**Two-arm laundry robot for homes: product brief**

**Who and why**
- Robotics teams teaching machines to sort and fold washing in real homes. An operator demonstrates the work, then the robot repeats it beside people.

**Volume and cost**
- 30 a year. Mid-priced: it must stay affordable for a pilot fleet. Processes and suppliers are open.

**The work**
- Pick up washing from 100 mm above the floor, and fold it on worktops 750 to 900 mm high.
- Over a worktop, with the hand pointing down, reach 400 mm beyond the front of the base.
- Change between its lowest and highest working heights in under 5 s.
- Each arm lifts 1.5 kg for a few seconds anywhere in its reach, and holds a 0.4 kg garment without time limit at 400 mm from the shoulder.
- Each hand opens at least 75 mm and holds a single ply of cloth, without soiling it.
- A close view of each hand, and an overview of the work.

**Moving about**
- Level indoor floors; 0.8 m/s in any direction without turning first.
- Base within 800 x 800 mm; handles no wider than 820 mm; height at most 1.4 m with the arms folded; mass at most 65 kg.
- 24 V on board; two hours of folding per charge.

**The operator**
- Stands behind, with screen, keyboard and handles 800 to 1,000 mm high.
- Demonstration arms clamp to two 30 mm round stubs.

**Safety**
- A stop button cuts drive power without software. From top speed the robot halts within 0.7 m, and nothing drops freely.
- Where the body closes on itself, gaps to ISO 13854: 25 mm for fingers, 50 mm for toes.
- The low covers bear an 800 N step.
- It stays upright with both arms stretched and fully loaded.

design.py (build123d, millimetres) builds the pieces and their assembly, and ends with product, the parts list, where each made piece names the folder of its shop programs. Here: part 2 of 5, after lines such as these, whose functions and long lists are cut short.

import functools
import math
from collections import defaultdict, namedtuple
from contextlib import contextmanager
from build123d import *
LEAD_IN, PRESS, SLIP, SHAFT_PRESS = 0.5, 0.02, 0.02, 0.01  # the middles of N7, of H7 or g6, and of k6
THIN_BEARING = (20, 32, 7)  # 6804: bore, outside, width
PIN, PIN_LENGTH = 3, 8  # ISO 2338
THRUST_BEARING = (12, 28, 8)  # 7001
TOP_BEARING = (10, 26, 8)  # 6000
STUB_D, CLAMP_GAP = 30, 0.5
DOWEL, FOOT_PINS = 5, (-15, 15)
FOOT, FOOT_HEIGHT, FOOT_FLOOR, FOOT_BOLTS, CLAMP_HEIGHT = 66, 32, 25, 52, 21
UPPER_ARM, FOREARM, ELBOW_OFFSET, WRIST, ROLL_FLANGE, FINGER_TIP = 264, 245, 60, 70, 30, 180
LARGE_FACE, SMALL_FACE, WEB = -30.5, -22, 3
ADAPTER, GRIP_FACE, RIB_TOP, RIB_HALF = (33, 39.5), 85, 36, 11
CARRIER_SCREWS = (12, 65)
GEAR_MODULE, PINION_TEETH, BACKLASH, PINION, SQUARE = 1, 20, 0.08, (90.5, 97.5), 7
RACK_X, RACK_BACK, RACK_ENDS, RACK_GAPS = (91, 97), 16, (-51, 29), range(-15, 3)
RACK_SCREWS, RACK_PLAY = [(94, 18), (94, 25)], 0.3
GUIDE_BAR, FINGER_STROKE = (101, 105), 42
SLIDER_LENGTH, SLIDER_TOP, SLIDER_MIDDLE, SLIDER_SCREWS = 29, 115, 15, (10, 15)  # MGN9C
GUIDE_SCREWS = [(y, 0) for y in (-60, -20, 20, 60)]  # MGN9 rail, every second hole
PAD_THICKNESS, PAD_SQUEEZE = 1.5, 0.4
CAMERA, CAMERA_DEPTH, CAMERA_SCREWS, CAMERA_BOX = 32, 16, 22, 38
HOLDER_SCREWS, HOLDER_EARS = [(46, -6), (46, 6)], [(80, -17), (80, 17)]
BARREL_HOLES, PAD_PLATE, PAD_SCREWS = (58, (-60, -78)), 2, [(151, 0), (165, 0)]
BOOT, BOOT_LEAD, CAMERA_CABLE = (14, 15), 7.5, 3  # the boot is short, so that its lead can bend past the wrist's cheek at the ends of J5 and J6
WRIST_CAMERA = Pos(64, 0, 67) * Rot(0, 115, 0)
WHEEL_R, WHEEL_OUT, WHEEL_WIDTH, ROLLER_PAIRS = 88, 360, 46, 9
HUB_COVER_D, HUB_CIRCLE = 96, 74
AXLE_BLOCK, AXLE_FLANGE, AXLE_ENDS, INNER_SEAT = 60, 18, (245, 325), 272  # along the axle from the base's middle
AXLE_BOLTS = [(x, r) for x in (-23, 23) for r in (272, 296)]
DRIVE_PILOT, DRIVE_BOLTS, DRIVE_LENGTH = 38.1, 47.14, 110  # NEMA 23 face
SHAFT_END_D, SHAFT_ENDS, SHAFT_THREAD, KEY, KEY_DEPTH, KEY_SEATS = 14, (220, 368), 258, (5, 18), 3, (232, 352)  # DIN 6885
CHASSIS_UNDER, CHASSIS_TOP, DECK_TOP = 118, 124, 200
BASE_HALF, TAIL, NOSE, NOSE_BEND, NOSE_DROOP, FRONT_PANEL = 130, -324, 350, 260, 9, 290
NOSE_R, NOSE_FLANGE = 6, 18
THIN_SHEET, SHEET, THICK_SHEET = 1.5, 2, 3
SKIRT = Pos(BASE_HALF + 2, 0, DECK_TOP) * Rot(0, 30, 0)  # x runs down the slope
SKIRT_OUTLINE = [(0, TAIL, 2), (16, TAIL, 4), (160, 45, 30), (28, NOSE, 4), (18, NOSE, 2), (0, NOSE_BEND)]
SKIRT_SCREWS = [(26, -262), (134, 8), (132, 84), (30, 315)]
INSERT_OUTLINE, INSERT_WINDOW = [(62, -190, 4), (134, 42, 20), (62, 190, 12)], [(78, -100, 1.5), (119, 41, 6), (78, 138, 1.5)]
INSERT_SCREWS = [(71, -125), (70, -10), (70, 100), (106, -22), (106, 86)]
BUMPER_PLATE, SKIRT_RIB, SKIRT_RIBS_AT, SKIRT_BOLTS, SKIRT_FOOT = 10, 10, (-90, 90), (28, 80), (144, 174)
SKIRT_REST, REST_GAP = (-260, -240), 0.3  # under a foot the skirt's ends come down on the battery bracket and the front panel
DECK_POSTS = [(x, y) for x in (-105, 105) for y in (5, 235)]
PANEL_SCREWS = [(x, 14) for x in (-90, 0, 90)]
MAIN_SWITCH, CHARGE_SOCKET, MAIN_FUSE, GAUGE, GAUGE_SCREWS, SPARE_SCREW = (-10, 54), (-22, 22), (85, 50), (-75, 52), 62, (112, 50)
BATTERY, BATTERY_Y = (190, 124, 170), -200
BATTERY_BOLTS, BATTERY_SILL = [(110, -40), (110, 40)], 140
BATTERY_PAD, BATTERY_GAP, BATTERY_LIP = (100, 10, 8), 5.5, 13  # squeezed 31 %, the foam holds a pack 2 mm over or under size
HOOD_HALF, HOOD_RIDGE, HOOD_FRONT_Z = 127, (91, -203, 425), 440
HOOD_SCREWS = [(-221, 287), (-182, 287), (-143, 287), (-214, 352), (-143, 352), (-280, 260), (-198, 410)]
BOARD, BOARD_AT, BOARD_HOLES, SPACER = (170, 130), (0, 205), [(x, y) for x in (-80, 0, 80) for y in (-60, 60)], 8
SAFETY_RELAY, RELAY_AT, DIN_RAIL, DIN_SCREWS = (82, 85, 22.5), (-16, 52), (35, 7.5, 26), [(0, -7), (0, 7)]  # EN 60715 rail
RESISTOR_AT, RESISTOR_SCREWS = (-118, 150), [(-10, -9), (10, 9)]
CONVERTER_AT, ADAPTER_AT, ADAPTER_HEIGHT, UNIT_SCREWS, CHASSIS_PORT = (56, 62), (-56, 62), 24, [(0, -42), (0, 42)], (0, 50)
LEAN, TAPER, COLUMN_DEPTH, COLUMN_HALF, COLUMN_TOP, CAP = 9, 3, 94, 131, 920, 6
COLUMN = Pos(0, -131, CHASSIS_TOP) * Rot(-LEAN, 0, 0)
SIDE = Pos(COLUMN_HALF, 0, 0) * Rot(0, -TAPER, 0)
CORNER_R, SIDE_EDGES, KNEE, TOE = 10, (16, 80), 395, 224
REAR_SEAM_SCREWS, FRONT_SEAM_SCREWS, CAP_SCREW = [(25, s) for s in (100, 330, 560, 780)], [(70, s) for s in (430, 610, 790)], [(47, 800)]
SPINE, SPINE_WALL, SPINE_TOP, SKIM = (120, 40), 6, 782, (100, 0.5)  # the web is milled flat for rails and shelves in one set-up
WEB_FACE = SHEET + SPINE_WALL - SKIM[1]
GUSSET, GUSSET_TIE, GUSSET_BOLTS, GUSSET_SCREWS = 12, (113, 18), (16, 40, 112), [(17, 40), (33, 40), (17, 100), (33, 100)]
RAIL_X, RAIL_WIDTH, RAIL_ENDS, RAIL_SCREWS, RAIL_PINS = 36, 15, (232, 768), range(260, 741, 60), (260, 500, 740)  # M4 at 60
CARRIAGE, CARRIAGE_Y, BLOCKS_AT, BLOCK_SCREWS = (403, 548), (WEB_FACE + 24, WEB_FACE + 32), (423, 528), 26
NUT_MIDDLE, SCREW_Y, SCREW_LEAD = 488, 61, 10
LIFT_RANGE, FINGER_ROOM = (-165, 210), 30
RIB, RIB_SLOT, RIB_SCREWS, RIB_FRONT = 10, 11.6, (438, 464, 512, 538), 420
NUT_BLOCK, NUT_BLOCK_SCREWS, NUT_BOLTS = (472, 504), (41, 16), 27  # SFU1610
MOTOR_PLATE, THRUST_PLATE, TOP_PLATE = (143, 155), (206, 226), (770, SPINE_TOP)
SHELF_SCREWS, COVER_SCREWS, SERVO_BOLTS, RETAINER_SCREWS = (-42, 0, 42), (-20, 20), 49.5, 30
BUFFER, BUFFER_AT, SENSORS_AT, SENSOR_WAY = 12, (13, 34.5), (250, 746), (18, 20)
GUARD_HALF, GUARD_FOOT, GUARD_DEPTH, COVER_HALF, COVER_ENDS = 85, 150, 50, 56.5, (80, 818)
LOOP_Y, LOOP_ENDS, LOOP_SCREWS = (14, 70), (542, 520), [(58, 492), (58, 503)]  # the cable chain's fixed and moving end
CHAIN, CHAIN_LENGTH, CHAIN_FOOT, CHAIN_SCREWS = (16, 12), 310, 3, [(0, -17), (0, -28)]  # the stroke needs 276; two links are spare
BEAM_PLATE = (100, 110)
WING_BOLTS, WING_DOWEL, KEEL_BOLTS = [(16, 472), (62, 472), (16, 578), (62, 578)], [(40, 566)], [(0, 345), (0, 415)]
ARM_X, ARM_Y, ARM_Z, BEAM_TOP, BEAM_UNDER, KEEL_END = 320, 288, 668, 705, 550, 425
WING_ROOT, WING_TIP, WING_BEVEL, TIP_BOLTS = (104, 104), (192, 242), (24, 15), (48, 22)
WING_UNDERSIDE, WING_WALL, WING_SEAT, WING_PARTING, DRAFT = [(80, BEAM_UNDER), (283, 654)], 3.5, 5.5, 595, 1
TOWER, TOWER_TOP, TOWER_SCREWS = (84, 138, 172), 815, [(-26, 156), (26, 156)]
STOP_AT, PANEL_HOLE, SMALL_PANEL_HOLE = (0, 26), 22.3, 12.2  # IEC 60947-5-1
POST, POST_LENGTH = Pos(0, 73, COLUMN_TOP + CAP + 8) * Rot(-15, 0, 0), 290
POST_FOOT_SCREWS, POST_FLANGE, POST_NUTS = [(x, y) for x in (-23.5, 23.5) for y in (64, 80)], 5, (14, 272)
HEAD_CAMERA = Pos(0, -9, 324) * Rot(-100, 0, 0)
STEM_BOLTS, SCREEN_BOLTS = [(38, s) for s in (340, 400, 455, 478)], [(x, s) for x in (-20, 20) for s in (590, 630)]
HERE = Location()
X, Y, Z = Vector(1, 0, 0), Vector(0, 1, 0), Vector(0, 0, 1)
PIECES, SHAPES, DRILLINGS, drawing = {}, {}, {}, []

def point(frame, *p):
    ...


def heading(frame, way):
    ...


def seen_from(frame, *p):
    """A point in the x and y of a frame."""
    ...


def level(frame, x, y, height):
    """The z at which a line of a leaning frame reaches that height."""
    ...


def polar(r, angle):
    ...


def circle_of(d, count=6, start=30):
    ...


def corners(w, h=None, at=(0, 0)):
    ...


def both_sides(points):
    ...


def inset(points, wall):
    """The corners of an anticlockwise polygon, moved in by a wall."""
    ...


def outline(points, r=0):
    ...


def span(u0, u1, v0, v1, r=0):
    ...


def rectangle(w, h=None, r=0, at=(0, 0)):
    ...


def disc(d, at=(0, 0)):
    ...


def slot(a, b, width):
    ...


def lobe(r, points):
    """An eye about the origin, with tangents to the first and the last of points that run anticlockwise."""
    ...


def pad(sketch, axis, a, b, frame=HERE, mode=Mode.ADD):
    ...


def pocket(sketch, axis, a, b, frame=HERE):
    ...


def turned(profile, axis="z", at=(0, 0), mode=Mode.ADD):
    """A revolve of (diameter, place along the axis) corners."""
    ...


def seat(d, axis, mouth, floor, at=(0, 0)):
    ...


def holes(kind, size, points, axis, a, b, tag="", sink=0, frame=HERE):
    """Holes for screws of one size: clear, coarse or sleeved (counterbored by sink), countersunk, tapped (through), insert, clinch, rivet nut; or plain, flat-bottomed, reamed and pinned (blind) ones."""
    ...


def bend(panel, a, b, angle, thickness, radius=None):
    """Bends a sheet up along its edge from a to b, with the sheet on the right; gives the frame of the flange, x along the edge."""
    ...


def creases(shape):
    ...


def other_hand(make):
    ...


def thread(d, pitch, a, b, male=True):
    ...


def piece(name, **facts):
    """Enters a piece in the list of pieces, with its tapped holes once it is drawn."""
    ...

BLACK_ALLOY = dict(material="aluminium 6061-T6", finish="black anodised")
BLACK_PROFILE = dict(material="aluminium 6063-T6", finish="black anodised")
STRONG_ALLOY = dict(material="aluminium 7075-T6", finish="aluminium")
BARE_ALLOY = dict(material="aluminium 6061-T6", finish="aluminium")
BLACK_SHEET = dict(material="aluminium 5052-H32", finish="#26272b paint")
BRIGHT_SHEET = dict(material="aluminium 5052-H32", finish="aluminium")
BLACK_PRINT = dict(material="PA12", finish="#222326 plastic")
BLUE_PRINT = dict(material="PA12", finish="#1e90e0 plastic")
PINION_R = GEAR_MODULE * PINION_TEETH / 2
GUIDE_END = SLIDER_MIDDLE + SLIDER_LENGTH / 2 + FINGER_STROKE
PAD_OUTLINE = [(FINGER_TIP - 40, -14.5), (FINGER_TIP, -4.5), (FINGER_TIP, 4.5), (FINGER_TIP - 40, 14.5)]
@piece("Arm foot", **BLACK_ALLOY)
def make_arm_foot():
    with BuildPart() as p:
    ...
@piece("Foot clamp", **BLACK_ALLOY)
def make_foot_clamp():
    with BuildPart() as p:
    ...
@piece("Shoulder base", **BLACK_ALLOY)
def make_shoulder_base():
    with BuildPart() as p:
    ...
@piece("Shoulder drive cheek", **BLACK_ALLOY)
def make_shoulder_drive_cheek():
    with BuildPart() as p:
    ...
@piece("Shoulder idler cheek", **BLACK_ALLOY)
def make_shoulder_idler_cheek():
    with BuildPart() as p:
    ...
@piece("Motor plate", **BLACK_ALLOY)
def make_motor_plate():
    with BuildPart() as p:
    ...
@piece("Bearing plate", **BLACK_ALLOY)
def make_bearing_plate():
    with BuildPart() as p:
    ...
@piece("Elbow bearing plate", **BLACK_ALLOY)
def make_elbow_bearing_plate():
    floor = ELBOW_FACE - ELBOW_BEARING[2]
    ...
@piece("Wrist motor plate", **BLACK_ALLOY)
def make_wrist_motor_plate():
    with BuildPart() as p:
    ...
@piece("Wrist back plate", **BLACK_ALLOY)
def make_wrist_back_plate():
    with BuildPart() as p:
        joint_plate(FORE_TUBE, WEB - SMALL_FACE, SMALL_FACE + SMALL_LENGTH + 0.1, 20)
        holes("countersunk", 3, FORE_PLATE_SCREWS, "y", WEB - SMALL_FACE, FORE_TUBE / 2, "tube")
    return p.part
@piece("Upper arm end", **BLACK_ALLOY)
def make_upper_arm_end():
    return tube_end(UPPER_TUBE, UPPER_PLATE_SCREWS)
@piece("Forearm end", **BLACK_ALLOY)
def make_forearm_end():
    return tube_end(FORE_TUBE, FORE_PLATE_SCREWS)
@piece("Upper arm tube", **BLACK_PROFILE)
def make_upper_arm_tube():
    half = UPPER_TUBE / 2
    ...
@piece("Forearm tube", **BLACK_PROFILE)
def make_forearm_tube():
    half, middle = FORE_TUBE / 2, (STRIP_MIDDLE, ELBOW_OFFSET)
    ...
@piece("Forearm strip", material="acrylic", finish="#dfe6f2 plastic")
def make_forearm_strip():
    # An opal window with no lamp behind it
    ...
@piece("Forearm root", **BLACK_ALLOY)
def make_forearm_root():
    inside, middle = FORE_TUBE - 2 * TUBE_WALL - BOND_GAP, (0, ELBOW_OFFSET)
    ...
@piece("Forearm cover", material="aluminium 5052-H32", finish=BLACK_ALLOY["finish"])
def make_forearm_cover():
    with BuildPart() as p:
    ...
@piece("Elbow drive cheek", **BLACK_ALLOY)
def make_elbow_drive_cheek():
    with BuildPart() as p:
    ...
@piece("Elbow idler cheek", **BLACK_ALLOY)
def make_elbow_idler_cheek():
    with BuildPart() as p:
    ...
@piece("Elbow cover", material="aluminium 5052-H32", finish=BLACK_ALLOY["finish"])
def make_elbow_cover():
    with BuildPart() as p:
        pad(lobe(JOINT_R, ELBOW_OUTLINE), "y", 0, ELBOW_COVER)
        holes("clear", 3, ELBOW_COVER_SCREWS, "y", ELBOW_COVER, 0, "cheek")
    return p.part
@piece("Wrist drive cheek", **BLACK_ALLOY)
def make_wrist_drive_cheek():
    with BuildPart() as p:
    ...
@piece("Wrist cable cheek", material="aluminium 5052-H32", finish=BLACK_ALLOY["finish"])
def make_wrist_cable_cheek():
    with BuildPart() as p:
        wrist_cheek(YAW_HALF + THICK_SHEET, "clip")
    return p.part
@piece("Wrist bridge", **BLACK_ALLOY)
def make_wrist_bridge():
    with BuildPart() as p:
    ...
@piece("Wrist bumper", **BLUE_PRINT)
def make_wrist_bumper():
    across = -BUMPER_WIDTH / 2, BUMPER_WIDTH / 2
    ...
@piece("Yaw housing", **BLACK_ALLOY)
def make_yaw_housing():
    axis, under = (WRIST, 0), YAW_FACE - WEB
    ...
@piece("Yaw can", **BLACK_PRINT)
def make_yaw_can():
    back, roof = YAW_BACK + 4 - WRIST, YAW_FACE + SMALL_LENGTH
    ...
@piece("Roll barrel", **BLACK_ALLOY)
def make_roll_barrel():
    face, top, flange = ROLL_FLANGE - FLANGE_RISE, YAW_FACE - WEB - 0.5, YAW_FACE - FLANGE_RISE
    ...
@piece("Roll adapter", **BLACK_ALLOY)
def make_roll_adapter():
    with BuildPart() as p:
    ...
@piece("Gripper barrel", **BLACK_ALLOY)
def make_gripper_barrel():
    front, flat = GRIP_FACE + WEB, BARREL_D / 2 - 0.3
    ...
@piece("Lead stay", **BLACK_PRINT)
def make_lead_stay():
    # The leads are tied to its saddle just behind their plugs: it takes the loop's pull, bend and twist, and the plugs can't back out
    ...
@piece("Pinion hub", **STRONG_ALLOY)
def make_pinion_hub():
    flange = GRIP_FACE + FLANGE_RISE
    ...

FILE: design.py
@piece("Pinion", material="brass C360", finish="brass")
def make_pinion():
    pressure = math.radians(20)
    base, root, tip = PINION_R * math.cos(pressure), PINION_R - 1.25 * GEAR_MODULE, PINION_R + GEAR_MODULE
    involute = lambda a: math.tan(a) - a
    half = lambda r: math.degrees((math.pi * GEAR_MODULE / 2 - BACKLASH) / 2 / PINION_R + involute(pressure) - involute(math.acos(min(base / r, 1))))
    with BuildPart() as p:
        with BuildSketch(Plane.YZ.offset(PINION[0])):
            with BuildLine():
                for k in range(PINION_TEETH):
                    middle, following = 360 * k / PINION_TEETH, 360 * (k + 1) / PINION_TEETH
                    for side in (-1, 1):
                        flank = [polar(r, middle + side * half(r)) for r in (root, base, PINION_R, tip)]
                        Line(*flank[:2])
                        ThreePointArc(*flank[1:])
                    Line(polar(tip, middle - half(tip)), polar(tip, middle + half(tip)))
                    Line(polar(root, middle + half(root)), polar(root, following - half(root)))
            make_face()
            Rectangle(SQUARE, SQUARE, mode=Mode.SUBTRACT)
        extrude(amount=PINION[1] - PINION[0], dir=X)
    return p.part


@piece("Rack", material="stainless steel 303", finish="blackened steel")
def make_rack():
    # Stainless on the brass pinion, and run dry: it leaves neither grease nor rust on the washing
    slope, pitch = math.tan(math.radians(20)), math.pi * GEAR_MODULE
    half = pitch / 4 + BACKLASH / 2
    gap = both_sides([(half + GEAR_MODULE * slope, PINION_R - GEAR_MODULE), (half - 1.25 * GEAR_MODULE * slope, PINION_R + 1.25 * GEAR_MODULE)])
    with BuildPart() as p:
        pad(span(*RACK_ENDS, PINION_R - GEAR_MODULE, RACK_BACK), "x", *RACK_X)
        pocket([Pos(k * pitch, 0) * outline(gap) for k in RACK_GAPS], "x", *RACK_X)
        holes("tapped through", 3, RACK_SCREWS, "z", RACK_BACK, PINION_R - GEAR_MODULE)
    return p.part


@piece("Finger guide", **BLACK_ALLOY)
def make_finger_guide():
    end, web, bar = GUIDE_END + 4, RIB_HALF, 7
    with BuildPart() as p:
        pad(outline(both_sides([(web, -RIB_TOP - 1, 2), (web, -bar, 4.5), (end, -bar), (end, bar), (web, bar, 4.5), (web, RIB_TOP + 1, 2)])), "x", GRIP_FACE + WEB, SLIDER_TOP - 1)
        pocket(rectangle(200, 54), "x", GRIP_FACE, RACK_X[0] + 0.5)
        pocket(rectangle(200, 2 * (RACK_BACK + RACK_PLAY)), "x", GRIP_FACE, GUIDE_BAR[0])  # the racks run clear of these lands, which keep them from jumping a tooth
        pocket([rectangle(18, 8, 3.5, (0, side * 22.5)) for side in (-1, 1)], "x", GRIP_FACE, GUIDE_BAR[0])
        pocket(rectangle(2 * GUIDE_END, 100), "x", GUIDE_BAR[1], SLIDER_TOP)
        holes("clear", 3, corners(*CARRIER_SCREWS), "x", GUIDE_BAR[1], GRIP_FACE + WEB, "barrel", sink=3.5)
        holes("tapped through", 3, GUIDE_SCREWS, "x", *GUIDE_BAR[::-1])
    return p.part


@piece("Finger", **BLACK_PRINT)
def make_finger():
    sections = ((SLIDER_TOP, 29, 20), (SLIDER_TOP + 7, 29, 20), (SLIDER_TOP + 24, 15, 15.5), (FINGER_TIP, 6, 5))  # x, back, half height
    with BuildPart() as p:
        loft([Plane.YZ.offset(x).location * span(PAD_THICKNESS, back, -half, half) for x, back, half in sections], ruled=True)
        pad(span(RACK_X[0] - 1, SLIDER_TOP + 2, 13.5, 29), "z", RACK_BACK, 21)
        pocket(outline([(SLIDER_TOP + 4, -14), (SLIDER_TOP + 22, -11), (SLIDER_TOP + 22, 11), (SLIDER_TOP + 4, 14)], 3), "y", 0, 11)
        holes("clear", 3, RACK_SCREWS, "z", 21, RACK_BACK, "rack")
        holes("clear", 3, corners(*SLIDER_SCREWS, (SLIDER_MIDDLE, 0))[1:3], "x", SLIDER_TOP + 25, SLIDER_TOP, "slider", sink=17.5)
        pocket(span(PAD_OUTLINE[0][0] - 0.3, FINGER_TIP, -20, 20), "y", 0, PAD_THICKNESS + PAD_PLATE)
        holes("clear", 2, PAD_SCREWS, "y", 14, PAD_THICKNESS + PAD_PLATE, "pad", sink=6.4)
    return p.part


@piece("Pad plate", material=STRONG_ALLOY["material"], finish=BLACK_ALLOY["finish"])
def make_pad_plate():
    with BuildPart() as p:
        pad(outline(PAD_OUTLINE, 1), "y", 0, PAD_PLATE)  # a worn pad is changed with it
        holes("tapped through", 2, PAD_SCREWS, "y", PAD_PLATE, 0)
    return p.part


@piece("Finger pad", material="rubber NBR", finish="black rubber")
def make_finger_pad():
    with BuildPart() as p:
        pad(outline(PAD_OUTLINE, 1), "y", 0, PAD_THICKNESS)
    return p.part


def camera_box(frame):
    with BuildPart() as box:
        pad(rectangle(CAMERA_BOX, r=4), "z", -3, CAMERA_DEPTH + 5)
        fillet(box.edges().group_by(Axis.Z)[0], 2)
    add(frame * box.part)
    pocket(rectangle(CAMERA + 0.6, r=1), "z", 0, 60, frame)
    holes("plain", BOOT[0], [(0, 0)], "z", -BOOT[1], 0, frame=frame)
    holes("clear", 2, corners(CAMERA_SCREWS), "z", -13, 0, "camera", sink=10, frame=frame)


@piece("Wrist camera holder", **BLUE_PRINT)
def make_wrist_camera_holder():
    with BuildPart() as p:
        pad(span(40, 86, -15, 15, 4), "z", RIB_TOP, RIB_TOP + 4)
        pad(outline([(49.5, RIB_TOP + 4), (49.5, RIB_TOP + 2), (84, RIB_TOP + 2), (84, RIB_TOP + 4), (78.5, RIB_TOP + 4, 5), (74, 48), (57, 54), (53.5, RIB_TOP + 4, 5)]), "y", -13, 13)
        for ear in HOLDER_EARS:
            turned([(0, RIB_TOP - 5), (9, RIB_TOP - 5), (11, RIB_TOP - 4), (11, RIB_TOP + 4), (9, RIB_TOP + 5), (6, RIB_TOP + 5), (6, RIB_TOP), (0, RIB_TOP)], at=ear)
        camera_box(WRIST_CAMERA)
        holes("clear", 3, HOLDER_SCREWS, "z", RIB_TOP + 4, RIB_TOP, "barrel")
    return p.part


# ======== Base ========

WHEELS = {"front right": 45, "front left": 135, "rear left": 225, "rear right": 315}
AXLES = {name: Plane((0, 0, WHEEL_R), x_dir=polar(1, a + 90), z_dir=polar(1, a)).location for name, a in WHEELS.items()}  # y up, z outward
REAR_PANEL_FRAME, FRONT_PANEL_FRAME = Pos(0, TAIL, CHASSIS_TOP), Pos(0, FRONT_PANEL, CHASSIS_TOP) * Rot(0, 0, 180)
GUSSET_X = (SPINE[0] + GUSSET) / 2
PEDESTAL_BOLTS = [(112, y) for y in (-60, -18, 60)]
SKIRT_UNDER = SKIRT * Pos(0, 0, -THIN_SHEET - BUMPER_PLATE)
BATTERY_BAY = BATTERY[0] + 2 * BATTERY_GAP, BATTERY[1] + 2 * BATTERY_GAP, BATTERY[2] + BATTERY_GAP


def under_skirt(down, gap=0):
    """The x, and the height over the chassis, of a place so far down the skirt's underside."""
    at = point(SKIRT_UNDER, down, 0, -gap)
    return at.X, at.Z - CHASSIS_TOP


@piece("Chassis plate", material=STRONG_ALLOY["material"], finish=BLACK_ALLOY["finish"])
def make_chassis_plate():
    arm = lambda turn: [(*tuple(point(Rot(0, 0, turn), r, aside))[:2], 6) for r, aside in ((262, -32), (306, -32), (306, 32), (218, 32))]
    rear_arm = [(x, -y, r) for x, y, r in reversed(arm(45))]
    through = CHASSIS_UNDER, CHASSIS_TOP
    with BuildPart() as p:
        pad(outline(both_sides([(BASE_HALF, TAIL, 4), *rear_arm, *arm(45), (BASE_HALF, FRONT_PANEL, 4)])), "z", *through)
        pocket(disc(32, CHASSIS_PORT), "z", *through)
        windows = [(128, 190, -78, 78), (10, 84, -250, -200), (10, 84, -188, -146), (8, 108, -298, -272), (16, 74, 116, 136), (14, 66, 172, 246)]
        pocket([span(*sorted((side * x0, side * x1)), y0, y1, 8) for x0, x1, y0, y1 in windows for side in (-1, 1)], "z", *through)
        pocket(span(-48, 48, -118, -8, 8), "z", *through)  # the lift's motor comes out downward
        for axle in AXLES.values():
            holes("clear", 5, AXLE_BOLTS, "y", CHASSIS_TOP - WHEEL_R, CHASSIS_UNDER - WHEEL_R, "axle", frame=axle)
        holes("clear", 6, both_sides([(GUSSET_X, COLUMN.position.Y + y) for y in GUSSET_BOLTS]), "z", *through, "column")
        holes("clear", 5, both_sides(PEDESTAL_BOLTS), "z", *through, "pedestal")
        holes("clear", 5, both_sides([(x, y) for x in SKIRT_FOOT for y in SKIRT_RIBS_AT]), "z", *through, "skirt")
        holes("clear", 5, both_sides([(x, BATTERY_Y + y) for x, y in BATTERY_BOLTS]), "z", *through, "battery")
        holes("clear", 4, DECK_POSTS, "z", *through, "post")
        for frame in (REAR_PANEL_FRAME, FRONT_PANEL_FRAME):
            holes("tapped through", 4, PANEL_SCREWS, "z", 0, CHASSIS_UNDER - CHASSIS_TOP, frame=frame)
        for at in (CONVERTER_AT, ADAPTER_AT):
            holes("tapped through", 4, UNIT_SCREWS, "z", *through[::-1], frame=Pos(*at))
        for at, screws in ((BOARD_AT, BOARD_HOLES), (RESISTOR_AT, RESISTOR_SCREWS)):
            holes("tapped through", 3, screws, "z", *through[::-1], frame=Pos(*at))
    return p.part


@piece("Axle housing", **BLACK_ALLOY)
def make_axle_housing():
    (inner, outer), top, flute = AXLE_ENDS, AXLE_BLOCK / 2, span(-14, 14, 22, AXLE_BLOCK, 8.5)
    with BuildPart() as p:
        pad(rectangle(AXLE_BLOCK, r=3), "z", inner, inner + AXLE_FLANGE)
        pad(lobe(22, both_sides([(22, 2), (top, 2), (top, top, 3)])), "z", inner + AXLE_FLANGE, INNER_SEAT + 3)
        pad(lobe(20, both_sides([(20, 14, 8.5), (top, 14, 1), (top, top, 3)])), "z", INNER_SEAT + 3, AXLE_BOLTS[-1][1] + 7)
        pocket([Rot(0, 0, 90 * k) * flute for k in range(4)], "z", inner, outer)
        pad(disc(40), "z", inner, outer)
        pocket(disc(29), "z", inner, outer)
        seat(DRIVE_PILOT + 0.1, "z", inner, INNER_SEAT)
        seat(THIN_BEARING[1] - PRESS, "z", INNER_SEAT, INNER_SEAT + THIN_BEARING[2])  # N7: this 6804 is pressed in here and slides onto the shaft
        seat(THIN_BEARING[1] + SLIP, "z", outer, outer - THIN_BEARING[2] - 0.1)  # H7: this one is pressed onto the shaft and floats here
        holes("tapped", 4, corners(DRIVE_BOLTS), "z", inner, inner + 12)
        holes("tapped", 5, AXLE_BOLTS, "y", AXLE_BLOCK / 2, AXLE_BLOCK / 2 - 12)
    return p.part


WHEEL_FACE, OUTER_SEAT = WHEEL_OUT - WHEEL_WIDTH / 2, AXLE_ENDS[1] - THIN_BEARING[2]
SHAFT_INBOARD = [(SHAFT_END_D - 1, SHAFT_ENDS[0]), (SHAFT_END_D - 0.02, SHAFT_ENDS[0] + 0.5), (SHAFT_END_D - 0.02, SHAFT_THREAD), (18, SHAFT_THREAD),
                 (THIN_BEARING[0] - SLIP, SHAFT_THREAD + 1), (THIN_BEARING[0] - SLIP, OUTER_SEAT - 1), (THIN_BEARING[0] + SHAFT_PRESS, OUTER_SEAT),
                 (THIN_BEARING[0] + SHAFT_PRESS, AXLE_ENDS[1]), (23.5, AXLE_ENDS[1])]
SHAFT_OUTBOARD = [(SHAFT_END_D - 1, SHAFT_ENDS[1]), (SHAFT_END_D - 0.02, SHAFT_ENDS[1] - 0.5), (SHAFT_END_D - 0.02, WHEEL_FACE), (23.5, WHEEL_FACE)]


@piece("Wheel shaft", material="steel C45", finish="blackened steel", threads=[thread(20, 1, SHAFT_THREAD, INNER_SEAT + 1)])
def make_wheel_shaft():
    with BuildPart() as p:
        turned([(0, SHAFT_ENDS[0]), *SHAFT_INBOARD, *SHAFT_OUTBOARD[::-1], (0, SHAFT_ENDS[1])])
        pocket([rectangle(*KEY, KEY[0] / 2, (0, at)) for at in KEY_SEATS], "y", SHAFT_END_D / 2 - KEY_DEPTH, SHAFT_END_D)
        holes("tapped", 5, [(0, 0)], "z", SHAFT_ENDS[1], SHAFT_ENDS[1] - 12)
    return p.part


AXLE_SPACER = (20.2, 23.5, AXLE_ENDS[1] - INNER_SEAT - 2 * THIN_BEARING[2])  # bore, outside, length


@piece("Axle spacer", **STRONG_ALLOY)
def make_axle_spacer():
    bore, outside, length = AXLE_SPACER
    with BuildPart() as p:
        turned([(bore, 0), (outside, 0), (outside, length), (bore, length)])  # the lock nut clamps the inner rings through it
    return p.part


@piece("Hub cover", **BLACK_SHEET)
def make_hub_cover():
    with BuildPart() as p:
        pad(disc(HUB_COVER_D), "z", 0, THIN_SHEET)
        holes("clear", 5, circle_of(HUB_CIRCLE, start=0), "z", THIN_SHEET, 0, "hub")
    return p.part


def end_panel(height, depth, ear=()):
    """An upright panel with a foot and two returns, which closes an end of the base; its ears are cut out of the returns."""
    half, wall = BASE_HALF - 3 - 2 * SHEET, Plane((0, 0, 0), x_dir=-X, z_dir=Y).location
    fold = ear[0][1] - SHEET if ear else height
    pad(span(-half, half, 2 * SHEET, height), "z", 0, SHEET, wall)
    for side, a, b in ((-1, 8, fold), (1, fold, 8)):
        pad(span(0, fold - 8, 0, depth), "z", 0, SHEET, bend(wall, (side * half, a), (side * half, b), 90, SHEET))
        if ear:
            pad(outline([(side * x, *rest) for x, *rest in [(half, ear[0][1]), *ear, (half, ear[-1][1])]]), "y", 0, SHEET)
            pad(span(ear[0][0] - half + SHEET, depth + 2 * SHEET, fold, height), "x", side * (half + SHEET), side * (half + 2 * SHEET))
    pad(span(0, 2 * half - 8, 0, 18), "z", 0, SHEET, bend(wall, (half - 4, 2 * SHEET), (4 - half, 2 * SHEET), 90, SHEET))
    pocket([span(side * (half - 4), side * half, 0, 8) for side in (-1, 1)], "z", 0, SHEET, wall)
    holes("clear", 4, PANEL_SCREWS, "z", SHEET, 0, "chassis")


@piece("Rear panel", **BLACK_SHEET)
def make_rear_panel():
    with BuildPart() as p:
        end_panel(DECK_TOP - CHASSIS_TOP - 1, 56)
        pocket([disc(PANEL_HOLE, MAIN_SWITCH), disc(PANEL_HOLE, MAIN_FUSE), disc(SMALL_PANEL_HOLE, CHARGE_SOCKET), rectangle(50.5, 14.5, 1, GAUGE)], "y", 0, SHEET)
        holes("clinch", 3, [(GAUGE[0] + side * GAUGE_SCREWS / 2, GAUGE[1]) for side in (-1, 1)], "y", 0, SHEET)
        holes("clinch", 4, [SPARE_SCREW], "y", 0, SHEET)
    return p.part


@piece("Front panel", **BLACK_SHEET)
def make_front_panel():
    tip, root = under_skirt(42, REST_GAP), under_skirt(0, REST_GAP)
    with BuildPart() as p:
        end_panel(68, 100, [(tip[0], 32, 6), (*tip, 2), root])  # its top edge props the deck's nose and its ears the skirts
        holes("clinch", 3, DIN_SCREWS, "y", SHEET, 0, frame=Pos(RELAY_AT[0], 0, RELAY_AT[1]))
    return p.part


DECK_POST = (10, DECK_TOP - THICK_SHEET - CHASSIS_TOP)


@piece("Deck post", **BARE_ALLOY)
def make_deck_post():
    d, length = DECK_POST
    with BuildPart() as p:
        turned([(0, 0), (d - 1, 0), (d, 0.5), (d, length - 0.5), (d - 1, length), (0, length)])
        holes("tapped", 4, [(0, 0)], "z", 0, 12)
        holes("tapped", 4, [(0, 0)], "z", length, length - 12)
    return p.part


@piece("Deck", **BRIGHT_SHEET)
def make_deck():
    # It bears a step of 800 N anywhere, at 160 of 193 MPa
    t, width, nose = THICK_SHEET, 2 * BASE_HALF, NOSE - NOSE_BEND - NOSE_R
    brow = (-10, nose), (width + 10, nose)
    with BuildPart() as p:
        pad(outline(both_sides([(119, -20, 2), (119, 128, 2), (BASE_HALF, 128, 2), (BASE_HALF, NOSE_BEND)])), "z", 0, t)
        droop = bend(HERE, (-BASE_HALF, NOSE_BEND), (BASE_HALF, NOSE_BEND), -NOSE_DROOP, t, NOSE_R)
        pad(outline([(0, 0), (width, 0), *brow[::-1]]), "z", 0, t, droop)
        apron = bend(droop, *brow, NOSE_DROOP - 90, t, NOSE_R)  # the base meets a shin with this upright face and its round edge
        pad(outline([(0, 0), (math.dist(*brow), 0), (math.dist(*brow), NOSE_FLANGE, 8), (0, NOSE_FLANGE, 8)]), "z", 0, t, apron)
        pocket(outline(both_sides([(76, 52), (64, 68)]), 2), "z", 0, t, droop * Pos(BASE_HALF, 0))
        holes("clear", 4, DECK_POSTS, "z", t, 0, "post")
    return p.part


@piece("Skirt", **BRIGHT_SHEET)
def make_skirt():
    with BuildPart() as p:
        pad(outline(SKIRT_OUTLINE), "z", -THIN_SHEET / 2, THIN_SHEET / 2)
        pocket(outline(INSERT_WINDOW), "z", -THIN_SHEET, THIN_SHEET)
        holes("clear", 4, SKIRT_SCREWS, "z", THIN_SHEET / 2, -THIN_SHEET / 2)
        holes("clear", 3, INSERT_SCREWS, "z", THIN_SHEET / 2, -THIN_SHEET / 2)
    return p.part


@piece("Skirt insert", material="acrylic", finish="#3f8fd0 plastic")
def make_skirt_insert():
    with BuildPart() as p:
        pad(outline(INSERT_OUTLINE), "z", -THICK_SHEET / 2, THICK_SHEET / 2)
        pocket(outline(INSERT_WINDOW), "z", -THICK_SHEET, THICK_SHEET)
        holes("clear", 3, INSERT_SCREWS, "z", THICK_SHEET / 2, -THICK_SHEET / 2)
    return p.part


@piece("Skirt bumper", material="acetal (POM)", finish="black plastic")
def make_skirt_bumper():
    through = BUMPER_PLATE / 2, -BUMPER_PLATE / 2
    with BuildPart() as p:
        pad(outline([(5, TAIL, 2), *SKIRT_OUTLINE[1:4], (22, NOSE, 1), (5, NOSE_BEND)]), "z", *through)
        pocket([outline(window, 5) for window in ([(15, -235), (36, -235), (62, -165), (58, -108), (15, -108)], [(15, -72), (58, -72), (58, 72), (15, 72)],
                                                  [(15, 112), (60, 112), (60, 165), (92, 165), (44, 274), (15, 250)])], "z", *through)
        holes("tapped through", 4, SKIRT_SCREWS, "z", *through)
        holes("tapped through", 3, INSERT_SCREWS, "z", *through)
        for faces in (through, through[::-1]):  # it serves on either side
            holes("countersunk", 5, [(x, y) for x in SKIRT_BOLTS for y in SKIRT_RIBS_AT], "z", *faces, "right" if faces == through else "left")
    return p.part


@piece("Skirt bracket", **BLACK_ALLOY)
def make_skirt_bracket():
    # Two stand on edge under each skirt, and carry a step of 800 N on its tip
    inner, outer = under_skirt(12), under_skirt(92)
    with BuildPart() as p:
        pad(outline([(inner[0], 0), (outer[0], 0), outer, inner], 1), "y", -SKIRT_RIB / 2, SKIRT_RIB / 2)
        pocket(slot((156, 29), (169, 26), 15), "y", -SKIRT_RIB, SKIRT_RIB)
        holes("tapped", 5, [(x, 0) for x in SKIRT_BOLTS], "z", 0, -11, frame=Pos(0, 0, -CHASSIS_TOP) * SKIRT_UNDER)
        holes("tapped", 5, [(x, 0) for x in SKIRT_FOOT], "z", 0, 11)
    return p.part


# The hood's sloping back, seen from inside, and the frames of its right side
HOOD_RISE = Vector(0, HOOD_RIDGE[1] - TAIL, HOOD_RIDGE[2] - DECK_TOP - 2)
HOOD_BACK = Plane((0, TAIL, DECK_TOP + 2), x_dir=-X, z_dir=HOOD_RISE.cross(X)).location
HOOD_EDGE = (2 * THIN_SHEET - HOOD_HALF, 0), (2 * THIN_SHEET - HOOD_RIDGE[0], HOOD_RISE.length - 6)
HOOD_NORMAL = Y.cross(point(HOOD_BACK, *HOOD_EDGE[1]) - point(HOOD_BACK, *HOOD_EDGE[0])).normalized()
HOOD_INSIDE = point(HOOD_BACK, *HOOD_EDGE[0], 2 * THIN_SHEET) + HOOD_NORMAL * THIN_SHEET
HOOD_SIDE = Plane((HOOD_INSIDE.dot(HOOD_NORMAL) / HOOD_NORMAL.X, 0, 0), x_dir=Y, z_dir=HOOD_NORMAL).location


def column_back(z, gap=0):
    return COLUMN.position.Y + (z - CHASSIS_TOP) * math.tan(math.radians(LEAN)) - gap

@piece("Battery hood", material="aluminium 5052-H32", finish="#3a3a3e paint")
def make_battery_hood():
    foot, top = HOOD_EDGE
    side_x = lambda z: HOOD_SIDE.position.X - z * HOOD_NORMAL.Z / HOOD_NORMAL.X
    roof_run = Vector(0, column_back(HOOD_FRONT_Z, 5) - HOOD_RIDGE[1], HOOD_FRONT_Z - HOOD_RIDGE[2])
    roof_half = -top[0] - 2
    with BuildPart() as p:
        pad(outline([(0, 0), foot, top, (-roof_half, top[1]), (-roof_half, HOOD_RISE.length), (0, HOOD_RISE.length)]), "z", 0, THIN_SHEET, HOOD_BACK)
        side = bend(HOOD_BACK, foot, top, heading(HOOD_BACK, -Z).get_angle(HOOD_NORMAL), THIN_SHEET)
        front = [seen_from(side, side_x(z), column_back(z, 1), z) for z in (HOOD_FRONT_Z, DECK_TOP + 1)]
        pad(outline([(0, 0), (math.dist(foot, top), 0), seen_from(side, side_x(HOOD_RIDGE[2]), HOOD_RIDGE[1] + 8, HOOD_RIDGE[2] + 1), *front]), "z", 0, THIN_SHEET, side)
        roof = bend(HOOD_BACK, (-roof_half, HOOD_RISE.length), (0, HOOD_RISE.length), HOOD_RISE.get_angle(roof_run), THIN_SHEET)
        notch = roof_half - 30, roof_run.length - 30
        pad(outline([(0, 0), (roof_half, 0), (roof_half, notch[1]), (*notch, 6), (notch[0], roof_run.length), (0, roof_run.length)]), "z", 0, THIN_SHEET, roof)
        holes("clear", 4, HOOD_SCREWS, "z", THIN_SHEET, 0, "bracket", frame=HOOD_SIDE)
        mirror(about=Plane.YZ)
    drawing[-1] += [h._replace(at=Vector(-h.at.X, h.at.Y, h.at.Z), along=Vector(-h.along.X, h.along.Y, h.along.Z)) for h in drawing[-1]]
    return p.part


@piece("Right battery bracket", **BLACK_PRINT)
def make_right_battery_bracket():
    width, depth, height = BATTERY_BAY
    rear, front, roof = BATTERY_Y - depth / 2 - 4, BATTERY_Y + depth / 2 + 4, CHASSIS_TOP + height
    tip, root = under_skirt(28, REST_GAP), under_skirt(0, REST_GAP)
    with BuildPart() as p:
        pad(outline([(rear, CHASSIS_TOP), (front, CHASSIS_TOP), (front, 358), (-214, 358, 4), (-186, 416, 4), (-204, 416), (-291, 255, 4), (rear, 245)]),
            "x", BATTERY[0] / 2 - BATTERY_LIP, 120)
        pocket(rectangle(1000), "z", 0, 50, HOOD_SIDE)
        pocket(rectangle(width, depth, at=(0, BATTERY_Y)), "z", CHASSIS_TOP, roof)
        pocket([span(rear + 14, front - 14, BATTERY_SILL, 276, 10), outline([(-244, roof + 7), (front - 12, roof + 7), (front - 12, 343), (-224, 343)], 8)], "x", 0, 130)
        pocket([span(width / 2 + 4.5, 130, 142, 244, 8), outline([(70, roof + 6), (97, roof + 6, 4), (79, 420), (70, 420)])], "y", TAIL, front)
        pocket(span(0, width / 2 + 4, 240, roof), "y", TAIL, rear)
        pad(outline([(120, 0), (BASE_HALF, 0), (tip[0], tip[1] - 4), tip, root, (120, root[1])]), "y", *SKIRT_REST, Pos(0, 0, CHASSIS_TOP))
        holes("insert", 4, HOOD_SCREWS, "z", 0, -10, frame=HOOD_SIDE)
        holes("insert", 5, BATTERY_BOLTS, "z", CHASSIS_TOP, CHASSIS_TOP + 12, frame=Pos(0, BATTERY_Y))
    return p.part


@piece("Left battery bracket", **BLACK_PRINT)
def make_left_battery_bracket():
    return other_hand(make_right_battery_bracket)


@piece("Battery pad", material="foam", finish="black rubber")
def make_battery_pad():
    with BuildPart() as p:
        pad(rectangle(*BATTERY_PAD[:2], 1), "z", 0, BATTERY_PAD[2])  # self-adhesive EPDM sponge
    return p.part


@piece("Power board", material="FR4", finish="green plastic")
def make_power_board():
    with BuildPart() as p:
        pad(rectangle(*BOARD), "z", 0, 1.6)
        holes("plain", 3.2, BOARD_HOLES, "z", 1.6, 0, "spacer")
    return p.part


# ======== Column and lift ========

SCREW_AXIS = (0, SCREW_Y)
RAIL_HOLES = [(x, s) for x in (-RAIL_X, RAIL_X) for s in RAIL_SCREWS]
RIB_HOLES = [(x, s) for x in (-RAIL_X, RAIL_X) for s in RIB_SCREWS]
SENSOR_SCREWS = [(0, -6), (0, 6)]


def side_level(y, height):
    return y, level(COLUMN * SIDE, 0, y, height)


TOE_RUN = Vector(side_level(TOE, DECK_TOP)) - Vector(SIDE_EDGES[1], KNEE)
SIDE_BACK = 6  # the pedestal's edge stands back by this, so that the lowered wings leave room for a finger even on squeezed buffers


@piece("Spine", **BARE_ALLOY)
def make_spine():
    half, front = SPINE[0] / 2, SHEET + SPINE[1]
    with BuildPart() as p:
        pad(outline(both_sides([(half, SHEET), (half, front), (half - SPINE_WALL, front), (half - SPINE_WALL, SHEET + SPINE_WALL)])), "z", 0, SPINE_TOP)
        pocket(rectangle(400), "z", -50, 0, Rot(LEAN, 0, 0))
        pocket(span(-SKIM[0] / 2, SKIM[0] / 2, 0, SPINE_TOP), "y", WEB_FACE, front)
        pocket([span(-42, 42, 24, 132, 8), span(-42, 42, 164, 198, 8)], "y", SHEET, front)
        pocket([slot((x, low), (x, high), 15) for x in (-19, 19) for low, high in ((305, 380), (410, 470), (500, 565), (655, 705))], "y", SHEET, front)
        holes("reamed", PIN - PRESS, [(RAIL_X + (RAIL_WIDTH + PIN) / 2, s) for s in RAIL_PINS], "y", WEB_FACE, SHEET, "rail pin")
        holes("tapped through", 4, RAIL_HOLES, "y", SHEET, WEB_FACE)
        holes("tapped through", 3, [(x, s + at) for x, s in SENSOR_SCREWS for at in SENSORS_AT], "y", SHEET, WEB_FACE)
        holes("tapped through", 5, both_sides(STEM_BOLTS), "y", SHEET, WEB_FACE)
        holes("tapped through", 6, SCREEN_BOLTS, "y", SHEET, WEB_FACE)
        for tag, shelf in (("motor", MOTOR_PLATE), ("thrust", THRUST_PLATE), ("top", TOP_PLATE)):
            holes("clear", 4, [(x, sum(shelf) / 2) for x in SHELF_SCREWS], "y", SHEET, WEB_FACE, tag, sink=2.4)
        for side in (-1, 1):
            holes("tapped through", 6, GUSSET_SCREWS, "x", side * half, side * (half - SPINE_WALL))
            holes("tapped through", 3, CHAIN_SCREWS, "x", side * half, side * (half - SPINE_WALL), frame=Pos(0, LOOP_Y[0], LOOP_ENDS[0]))
    return p.part


@piece("Column gusset", **BARE_ALLOY)
def make_column_gusset():
    with BuildPart() as p:
        pad(outline([(4, 0), (125, 0), (125, 28, 4), (72, 108, 6), (21, 112, 6)]), "x", -GUSSET / 2, GUSSET / 2)
        holes("clear", 6, GUSSET_SCREWS, "x", GUSSET / 2, -GUSSET / 2, frame=Rot(-LEAN, 0, 0))
        pocket(outline([(52, 12), (102, 12), (102, 39), (66, 92)], 6.5), "x", -GUSSET, GUSSET)
        holes("tapped", 6, [(0, y) for y in GUSSET_BOLTS], "z", 0, 16)
    return p.part


def shelf(under, top, bore):
    """A plate across the spine that carries the lift's motor or a bearing of its screw."""
    middle = (under + top) / 2
    pad(outline(both_sides([(48, WEB_FACE, 1), (48, 42, 6), (31, 54, 8), (31, COLUMN_DEPTH - SHEET, 3)])), "z", under, top)
    pocket([disc(bore, SCREW_AXIS), rectangle(18, 14, 6.5, SENSOR_WAY), rectangle(18, 14, 6.5, (-SENSOR_WAY[0], SENSOR_WAY[1]))], "z", under, top)
    holes("tapped", 4, [(x, middle) for x in SHELF_SCREWS], "y", WEB_FACE, WEB_FACE + 12)
    return [(x, middle) for x in COVER_SCREWS]


@piece("Lift motor plate", **BARE_ALLOY)
def make_lift_motor_plate():
    with BuildPart() as p:
        shelf(*MOTOR_PLATE, 36)
        seat(50.05, "z", MOTOR_PLATE[0], MOTOR_PLATE[0] + 4, SCREW_AXIS)  # 60 mm servo flange
        holes("tapped through", 4, corners(SERVO_BOLTS, at=SCREW_AXIS), "z", *MOTOR_PLATE)
    return p.part


@piece("Thrust bearing plate", **BARE_ALLOY)
def make_thrust_bearing_plate():
    top, front = THRUST_PLATE[1], COLUMN_DEPTH - SHEET
    with BuildPart() as p:
        holes("tapped", 4, shelf(*THRUST_PLATE, 24), "y", front, front - 10)
        seat(THRUST_BEARING[1] - PRESS, "z", top, top - 2 * THRUST_BEARING[2], SCREW_AXIS)  # N7 for two 7001 bearings
        holes("tapped", 3, corners(RETAINER_SCREWS, at=SCREW_AXIS), "z", top, top - 7)
    return p.part


@piece("Top bearing plate", **BARE_ALLOY)
def make_top_bearing_plate():
    under, front = TOP_PLATE[0], COLUMN_DEPTH - SHEET
    with BuildPart() as p:
        holes("tapped", 4, shelf(*TOP_PLATE, 22), "y", front, front - 10)
        seat(TOP_BEARING[1] + SLIP, "z", under, under + TOP_BEARING[2] + 1, SCREW_AXIS)  # H7: the 6000 bearing floats
    return p.part


@piece("Bearing retainer", **BRIGHT_SHEET)
def make_bearing_retainer():
    with BuildPart() as p:
        pad(rectangle(40, r=5), "z", 0, THICK_SHEET)
        pocket(disc(24), "z", 0, THICK_SHEET)
        holes("clear", 3, corners(RETAINER_SCREWS), "z", THICK_SHEET, 0, "plate")
    return p.part


@piece("Carriage plate", **BLACK_ALLOY)
def make_carriage_plate():
    with BuildPart() as p:
        pad(span(-53, 53, *CARRIAGE, 3), "y", *CARRIAGE_Y)
        pocket(span(-14, 14, CARRIAGE[0] + 30, NUT_BLOCK[0] - 6, 6.5), "y", *CARRIAGE_Y)  # its ends stay solid for the limit sensors
        holes("clear", 4, both_sides([(RAIL_X + side * BLOCK_SCREWS / 2, s) for side in (-1, 1) for s in BLOCKS_AT]), "y", *CARRIAGE_Y[::-1], "block")
        holes("countersunk", 5, RIB_HOLES, "y", *CARRIAGE_Y, "rib")
        holes("countersunk", 4, corners(*NUT_BLOCK_SCREWS, (0, NUT_MIDDLE)), "y", *CARRIAGE_Y, "nut")
    return p.part


@piece("Carriage rib", **BLACK_ALLOY)
def make_carriage_rib():
    back, front = CARRIAGE_Y[1], BEAM_PLATE[0]
    with BuildPart() as p:
        pad(outline([(back, CARRIAGE[0]), (back + 8, CARRIAGE[0]), (front, RIB_SCREWS[0] - 10), (front, CARRIAGE[1]), (back, CARRIAGE[1])]), "x", -RIB / 2, RIB / 2)
        pocket(span(64, front + 20, NUT_MIDDLE - 17, NUT_MIDDLE + 14, 8), "x", -RIB, RIB)  # cable way
        pocket(span(back + 16, front - 17, 432, 464, 6.5), "x", -RIB, RIB)
        holes("tapped", 5, [(0, s) for s in RIB_SCREWS], "y", back, back + 10)
        holes("tapped", 5, [(0, s) for s in RIB_SCREWS], "y", front, front - 12)
        holes("tapped through", 4, LOOP_SCREWS, "x", RIB / 2, -RIB / 2)
    return p.part


@piece("Nut block", **BARE_ALLOY)
def make_nut_block():
    with BuildPart() as p:
        pad(span(-26, 26, CARRIAGE_Y[1], 84, 2), "z", *NUT_BLOCK)
        seat(29, "z", *NUT_BLOCK, SCREW_AXIS)  # the 28 mm nut finds its place on the screw before it is tightened
        holes("tapped", 5, corners(NUT_BOLTS, at=SCREW_AXIS), "z", NUT_BLOCK[0], NUT_BLOCK[0] + 12)
        holes("tapped", 4, corners(*NUT_BLOCK_SCREWS, (0, NUT_MIDDLE)), "y", CARRIAGE_Y[1], CARRIAGE_Y[1] + 10)
    return p.part


LOOP_ARM, LOOP_MIDDLE = SPINE[0] / 2 - RAIL_X - RIB / 2, sum(s for _, s in LOOP_SCREWS) / 2
SLOT_ENDS = RIB_FRONT + LIFT_RANGE[0] - FINGER_ROOM + 4, CARRIAGE[1] + LIFT_RANGE[1] + FINGER_ROOM


@piece("Cable bracket", **BLACK_PRINT)
def make_cable_bracket():
    with BuildPart() as p:
        pad(span(-19, 10, -11.5, 11.5, 3), "x", 0, LOOP_ARM)
        holes("clear", 4, [(y - LOOP_Y[1], s - LOOP_MIDDLE) for y, s in LOOP_SCREWS], "x", LOOP_ARM, 0, "rib", sink=LOOP_ARM - 8)
        holes("insert", 3, CHAIN_SCREWS, "x", LOOP_ARM, LOOP_ARM - 8, frame=Pos(0, 0, LOOP_ENDS[1] - LOOP_MIDDLE))
    return p.part


@piece("Beam plate", **BLACK_ALLOY)
def make_beam_plate():
    back, front = BEAM_PLATE
    with BuildPart() as p:
        pad(outline(both_sides([(24, 325, 6), (36, 420, 10), (72, 455, 6), (72, 592, 6)])), "y", back, front)
        holes("countersunk", 5, RIB_HOLES, "y", front, back, "rib")
        holes("tapped through", 6, both_sides(WING_BOLTS) + KEEL_BOLTS, "y", front, back)
        holes("reamed", DOWEL - PRESS, both_sides(WING_DOWEL), "y", front, back)
        pocket([disc(20, (x, NUT_MIDDLE)) for x in (-RAIL_X, RAIL_X)], "y", back, front)
        pocket([span(-22, 22, 484, 566, 6.5), span(-22, 22, 428, 460, 6.5), span(-16, 16, 358, 402, 6.5), span(49, 65, 486, 564, 6.5), span(-65, -49, 486, 564, 6.5)], "y", back, front)
    return p.part


@piece("Lift cover", **BLACK_SHEET)
def make_lift_cover():
    faces = COLUMN_DEPTH - SHEET + THIN_SHEET, COLUMN_DEPTH - SHEET
    panel, (foot, top) = Pos(0, faces[0]) * Plane.XZ.location, COVER_ENDS
    guard, lip = [(GUARD_HALF, GUARD_FOOT), (GUARD_HALF, KNEE)], [(COVER_HALF, KNEE + 5), (COVER_HALF, top)]
    with BuildPart() as p:
        pad(outline(both_sides([(COVER_HALF, foot, 2), (COVER_HALF, GUARD_FOOT), *guard, (COVER_HALF - 2, KNEE), (COVER_HALF - 2, lip[0][1]), *lip])), "y", *faces)
        for (low, high), depth in ((guard, GUARD_DEPTH), (lip, 8)):  # the guards shut the lift off from the pedestal's windows
            for a, b in ((high, low), both_sides([high, low])[2:]):
                pad(span(0, math.dist(a, b), 0, depth), "z", 0, THIN_SHEET, bend(panel, a, b, 90, THIN_SHEET))
        pocket([span(x - RIB_SLOT / 2, x + RIB_SLOT / 2, *SLOT_ENDS, 3) for x in (-RAIL_X, RAIL_X)], "y", *faces)
        holes("clear", 4, [(x, sum(plate) / 2) for x in COVER_SCREWS for plate in (THRUST_PLATE, TOP_PLATE)], "y", *faces, "shelf")
    return p.part


def corner_line(panel, y, *heights):
    """Where the round corner of the column leaves its back or its front."""
    return [seen_from(panel, point(SIDE, -THICK_SHEET - SHEET - CORNER_R, y, s)) for s in heights]


@piece("Column back", **BRIGHT_SHEET)
def make_column_back():
    panel = Plane((0, 0, 0), x_dir=-X, z_dir=Y).location
    low, high = corner_line(panel, 0, 62, 806)
    with BuildPart() as p:
        pad(outline(both_sides([low, high])), "z", 0, SHEET, panel)
        for a, b in ((low, high), both_sides([low, high])[2:]):
            pad(span(0, math.dist(a, b), 0, 22), "z", 0, SHEET, bend(panel, a, b, 90, SHEET, CORNER_R))
        pocket(outline(both_sides([(88, 84), (74, 300)]), 10), "y", 0, SHEET)  # under the hood
        holes("clear", 5, both_sides(STEM_BOLTS), "y", 0, SHEET)
        holes("clear", 6, SCREEN_BOLTS, "y", 0, SHEET)
        for side in (-1, 1):
            holes("clinch", 4, REAR_SEAM_SCREWS, "x", -side * THICK_SHEET, -side * (THICK_SHEET + SHEET), frame=Pos(side * COLUMN_HALF, 0) * Rot(0, -side * TAPER, 0))
    return p.part


@piece("Right column side", **BLACK_SHEET)
def make_right_column_side():
    t, (rear, front), panel = THICK_SHEET, SIDE_EDGES, Pos(-THICK_SHEET, 0) * Plane.YZ.location
    tilt, upright, post = math.asin(heading(COLUMN * SIDE, X).Z), (COLUMN * SIDE).inverse(), DECK_POSTS[2]
    heel, toe = (side_level(y, CHASSIS_TOP + 2 * t * (1 + math.sin(tilt))) for y in (rear, TOE + 11))
    with BuildPart() as p:
        pad(outline([heel, toe, side_level(TOE - SIDE_BACK, DECK_TOP), (front, KNEE + SIDE_BACK * TOE_RUN.Y / TOE_RUN.X, 10),
                     side_level(front, COLUMN_TOP - 0.2), side_level(rear, COLUMN_TOP - 0.2)]), "x", -t, 0)
        pocket(outline([(52, 190), (124, 202), (74, 335), (52, 332)], 8), "x", -t, 0)
        pad(span(0, math.dist(heel, toe), 0, 22), "z", 0, t, bend(panel, toe, heel, -90 - math.degrees(tilt), t))
        holes("clear", 4, REAR_SEAM_SCREWS, "x", 0, -t, "back")
        holes("clear", 4, FRONT_SEAM_SCREWS, "x", 0, -t, "trim")
        holes("clear", 4, CAP_SCREW, "x", 0, -t, "cap")
        pocket(slot((0, post[1]), post, DECK_POST[0] + 3), "z", CHASSIS_UNDER, CHASSIS_TOP + 2 * t, upright)
        pocket([disc(38, side_level(y, (CHASSIS_TOP + DECK_TOP) / 2)) for y in (68, 126, 184)], "x", -t, 0)  # under the skirt
        holes("clinch", 5, PEDESTAL_BOLTS, "z", CHASSIS_TOP, CHASSIS_TOP + t, frame=upright)
    return p.part


@piece("Left column side", **BLACK_SHEET)
def make_left_column_side():
    return other_hand(make_right_column_side)


@piece("Right column corner", **BRIGHT_SHEET)
def make_right_column_corner():
    panel = Pos(0, COLUMN_DEPTH) * Plane.XZ.location
    low, high = corner_line(panel, COLUMN_DEPTH, KNEE + 4, 818)
    length = math.dist(low, high)
    with BuildPart() as p:
        pad(outline([(60.5, low[1]), low, high, (60.5, high[1])]), "z", 0, SHEET, panel)
        pad(outline([(0, 0), (length, 0), (length, 22), (3, 22)]), "z", 0, SHEET, bend(panel, high, low, 90, SHEET, CORNER_R))
        holes("clinch", 4, FRONT_SEAM_SCREWS, "x", -THICK_SHEET, -THICK_SHEET - SHEET, frame=SIDE)
    return p.part


@piece("Left column corner", **BRIGHT_SHEET)
def make_left_column_corner():
    return other_hand(make_right_column_corner)


@piece("Column cap", **BLACK_PRINT)
def make_column_cap():
    top = COLUMN_TOP + CAP
    with BuildPart() as p:
        pad(span(-90, 90, -7, 92, 14), "z", COLUMN_TOP, top)
        fillet(p.edges().group_by(Axis.Z)[-1], 2)
        pad([disc(12, at) for at in POST_FOOT_SCREWS], "z", COLUMN_TOP - 5, COLUMN_TOP)
        for side in (-1, 1):
            wall = COLUMN * Pos(side * COLUMN_HALF, 0) * Rot(0, -side * TAPER, 0)
            pad(span(37, 57, 794, 817.5), "x", -side * THICK_SHEET, -side * 15, wall)
            holes("insert", 4, CAP_SCREW, "x", -side * THICK_SHEET, -side * 13, frame=wall)
        pocket(disc(PANEL_HOLE, STOP_AT), "z", COLUMN_TOP, top)
        holes("insert", 4, POST_FOOT_SCREWS, "z", top, top - 9)
    return p.part


POST_SLOT = [(10, -3.1), (8.2, -3.1), (8.2, -5.5), (6.6, -5.5), (3.9, -2.8), (3.9, 2.8), (6.6, 5.5), (8.2, 5.5), (8.2, 3.1), (10, 3.1), (10, 9.2), (9.2, 10)]  # 20 x 20, slot 6
POST_SECTION = [(x * c - y * s, x * s + y * c) for c, s in ((1, 0), (0, 1), (-1, 0), (0, -1)) for x, y in POST_SLOT]
POST_BORE = 4.2


@piece("Camera post", **BLACK_PROFILE)
def make_camera_post():
    with BuildPart() as p:
        pad(outline(POST_SECTION), "z", 0, POST_LENGTH)
        pocket(disc(POST_BORE), "z", 0, POST_LENGTH)
    return p.part


def post_socket(a, b, nut, frame=HERE):
    pocket(rectangle(20.1, 20.4), "z", a, b, frame)
    for side in (-1, 1):
        holes("clear", 4, [(0, nut)], "x", side * 14.5, side * 10, "post", frame=frame)


@piece("Post foot", **BLUE_PRINT)
def make_post_foot():
    top, face = COLUMN_TOP + CAP, COLUMN_TOP + CAP + POST_FLANGE
    with BuildPart() as p:
        pad(rectangle(29, 27), "z", -14, 28, POST)
        pocket(rectangle(400), "z", top - 30, face)
        pad(span(-29, 29, 57, 89, 4), "z", top, face)
        fillet([e for e in p.edges().filter_by(Axis.Y) if abs(e.center().Z - face) < 0.1 and abs(e.center().X) < 20], 4.5)
        post_socket(0, 40, POST_NUTS[0], POST)
        holes("clear", 4, POST_FOOT_SCREWS, "z", face, top, "cap")
    return p.part


@piece("Head camera holder", **BLUE_PRINT)
def make_head_camera_holder():
    with BuildPart() as p:
        pad(outline(both_sides([(14.5, 258), (14.5, 294), (18.5, 304), (18.5, 310)])), "y", -13, 13)
        camera_box(HEAD_CAMERA)
        post_socket(250, POST_LENGTH, POST_NUTS[1])
    return p.part


# ======== Beam ========

TIP_HOLES = corners(*TIP_BOLTS, (ARM_X, 222))
WING_NECK, WING_END, WING_SPLIT = ARM_X - FOOT / 2, ARM_X + FOOT / 2, ARM_Z + CLAMP_GAP
CLAMP_PAD, PAD_STOCK = WING_NECK - 0.5, 2
WING_BACK = point(COLUMN, 0, BEAM_PLATE[1], level(COLUMN, 0, BEAM_PLATE[1], BEAM_TOP)).Y
WING_PLAN = [(-30, WING_BACK - 4.5), (75, WING_BACK - 4.5), WING_ROOT, (WING_END, WING_TIP[0]), (WING_END, WING_TIP[1] + 3), (WING_NECK, WING_TIP[1] + 3), (45, 185), (-30, 185)]
TOP_WINDOWS = [[(88, 118), (156, 140), (156, 184), (88, 162)], [(178, 152), (264, 182), (264, 212), (178, 194)]]
SIDE_WINDOWS = [[(106, 682), (106, 590), (156, 615), (156, 682)], [(178, 682), (178, 627), (262, 671, 3), (262, 682, 3)]]
FLOOR_WINDOWS = [[(88, 126), (156, 140), (156, 180), (88, 158)], [(178, 152), (238, 173), (178, 182)], [(212, 195), (258, 188), (258, 210)]]  # a strut is left against twist
CAST_ALLOY = dict(material="aluminium A356", finish="#222326 paint")


def wing_body(wall=0):
    """The wing's outside as cast, drafted both ways from its parting; with a wall, the room inside it."""
    plan = lambda s: COLUMN * Pos(0, 0, WING_PARTING + s) * outline(
        inset([seen_from(COLUMN, *q, BEAM_TOP) for q in WING_PLAN], wall + abs(s) * math.tan(math.radians(DRAFT))), 5)
    (root, under), (neck, chin) = WING_UNDERSIDE
    saddle = WING_SPLIT + (STUB_D / 2 if wall else -PAD_STOCK)
    front = [(-30, under), (root, under), (neck, chin), (neck + 3, saddle), (WING_END + 20, saddle), (WING_END + 20, BEAM_TOP - WING_BEVEL[1]), (WING_END - WING_BEVEL[0], BEAM_TOP), (-30, BEAM_TOP)]
    knee = Vector(0, SIDE_EDGES[1] + FINGER_ROOM, KNEE - LIFT_RANGE[0])
    pedestal = COLUMN * Plane(knee, x_dir=X, z_dir=(0, -TOE_RUN.X, -TOE_RUN.Y)).location
    with BuildPart() as p:
        loft([plan(s) for s in (-200, 0, 50)], ruled=True)
        pad(outline(inset(front, wall), 3), "y", 0, 300, mode=Mode.INTERSECT)
        pocket(outline(inset([(70, -60), (300, -60), (300, 0), (86, 0)], -wall), 3), "z", -200, 100, pedestal)
    return p.part


@functools.cache
def wing_core():
    """What the sand core forms: the room, its windows and the cable ways."""
    room = wing_body(WING_WALL)
    with BuildPart() as p:
        add(room)
        fillet(creases(p.part), 2.5)
        pocket(span(-40, 90, 0, BEAM_PLATE[1] + WING_SEAT + 1.6), "z", 400, 700, COLUMN)
        pocket([outline(inset(window, -WING_WALL), 9) for window in TOP_WINDOWS], "z", BEAM_TOP - 8, BEAM_TOP)
        pocket(disc(12, TOWER_SCREWS[1]), "z", BEAM_TOP - 8, BEAM_TOP)
        pocket(disc(24, (ARM_X - 12, 218)), "z", WING_SPLIT, BEAM_TOP)  # a post braces the saddle, and feeds it as it freezes
        pad([outline(window, 5) for window in SIDE_WINDOWS], "y", 60, 260)
        pad([outline(window, 6) for window in TOP_WINDOWS], "z", BEAM_TOP - 10, BEAM_TOP + 1)
        pad([outline(window, 4) for window in FLOOR_WINDOWS], "z", BEAM_UNDER - 1, BEAM_TOP - 20)
        pad(span(270, ARM_X + 8, 192, 205, 3), "z", WING_SPLIT - 9, BEAM_TOP - 10)  # cable way
        pad(outline([(274, 166), (334, 187), (334, 195), (274, 195)], 3), "z", WING_SPLIT + WING_WALL + 0.5, BEAM_TOP - 10)
        pad(span(12, 54, 506, 552, 10), "y", BEAM_PLATE[1] - 10, BEAM_PLATE[1] + 10, COLUMN)
    return p.part
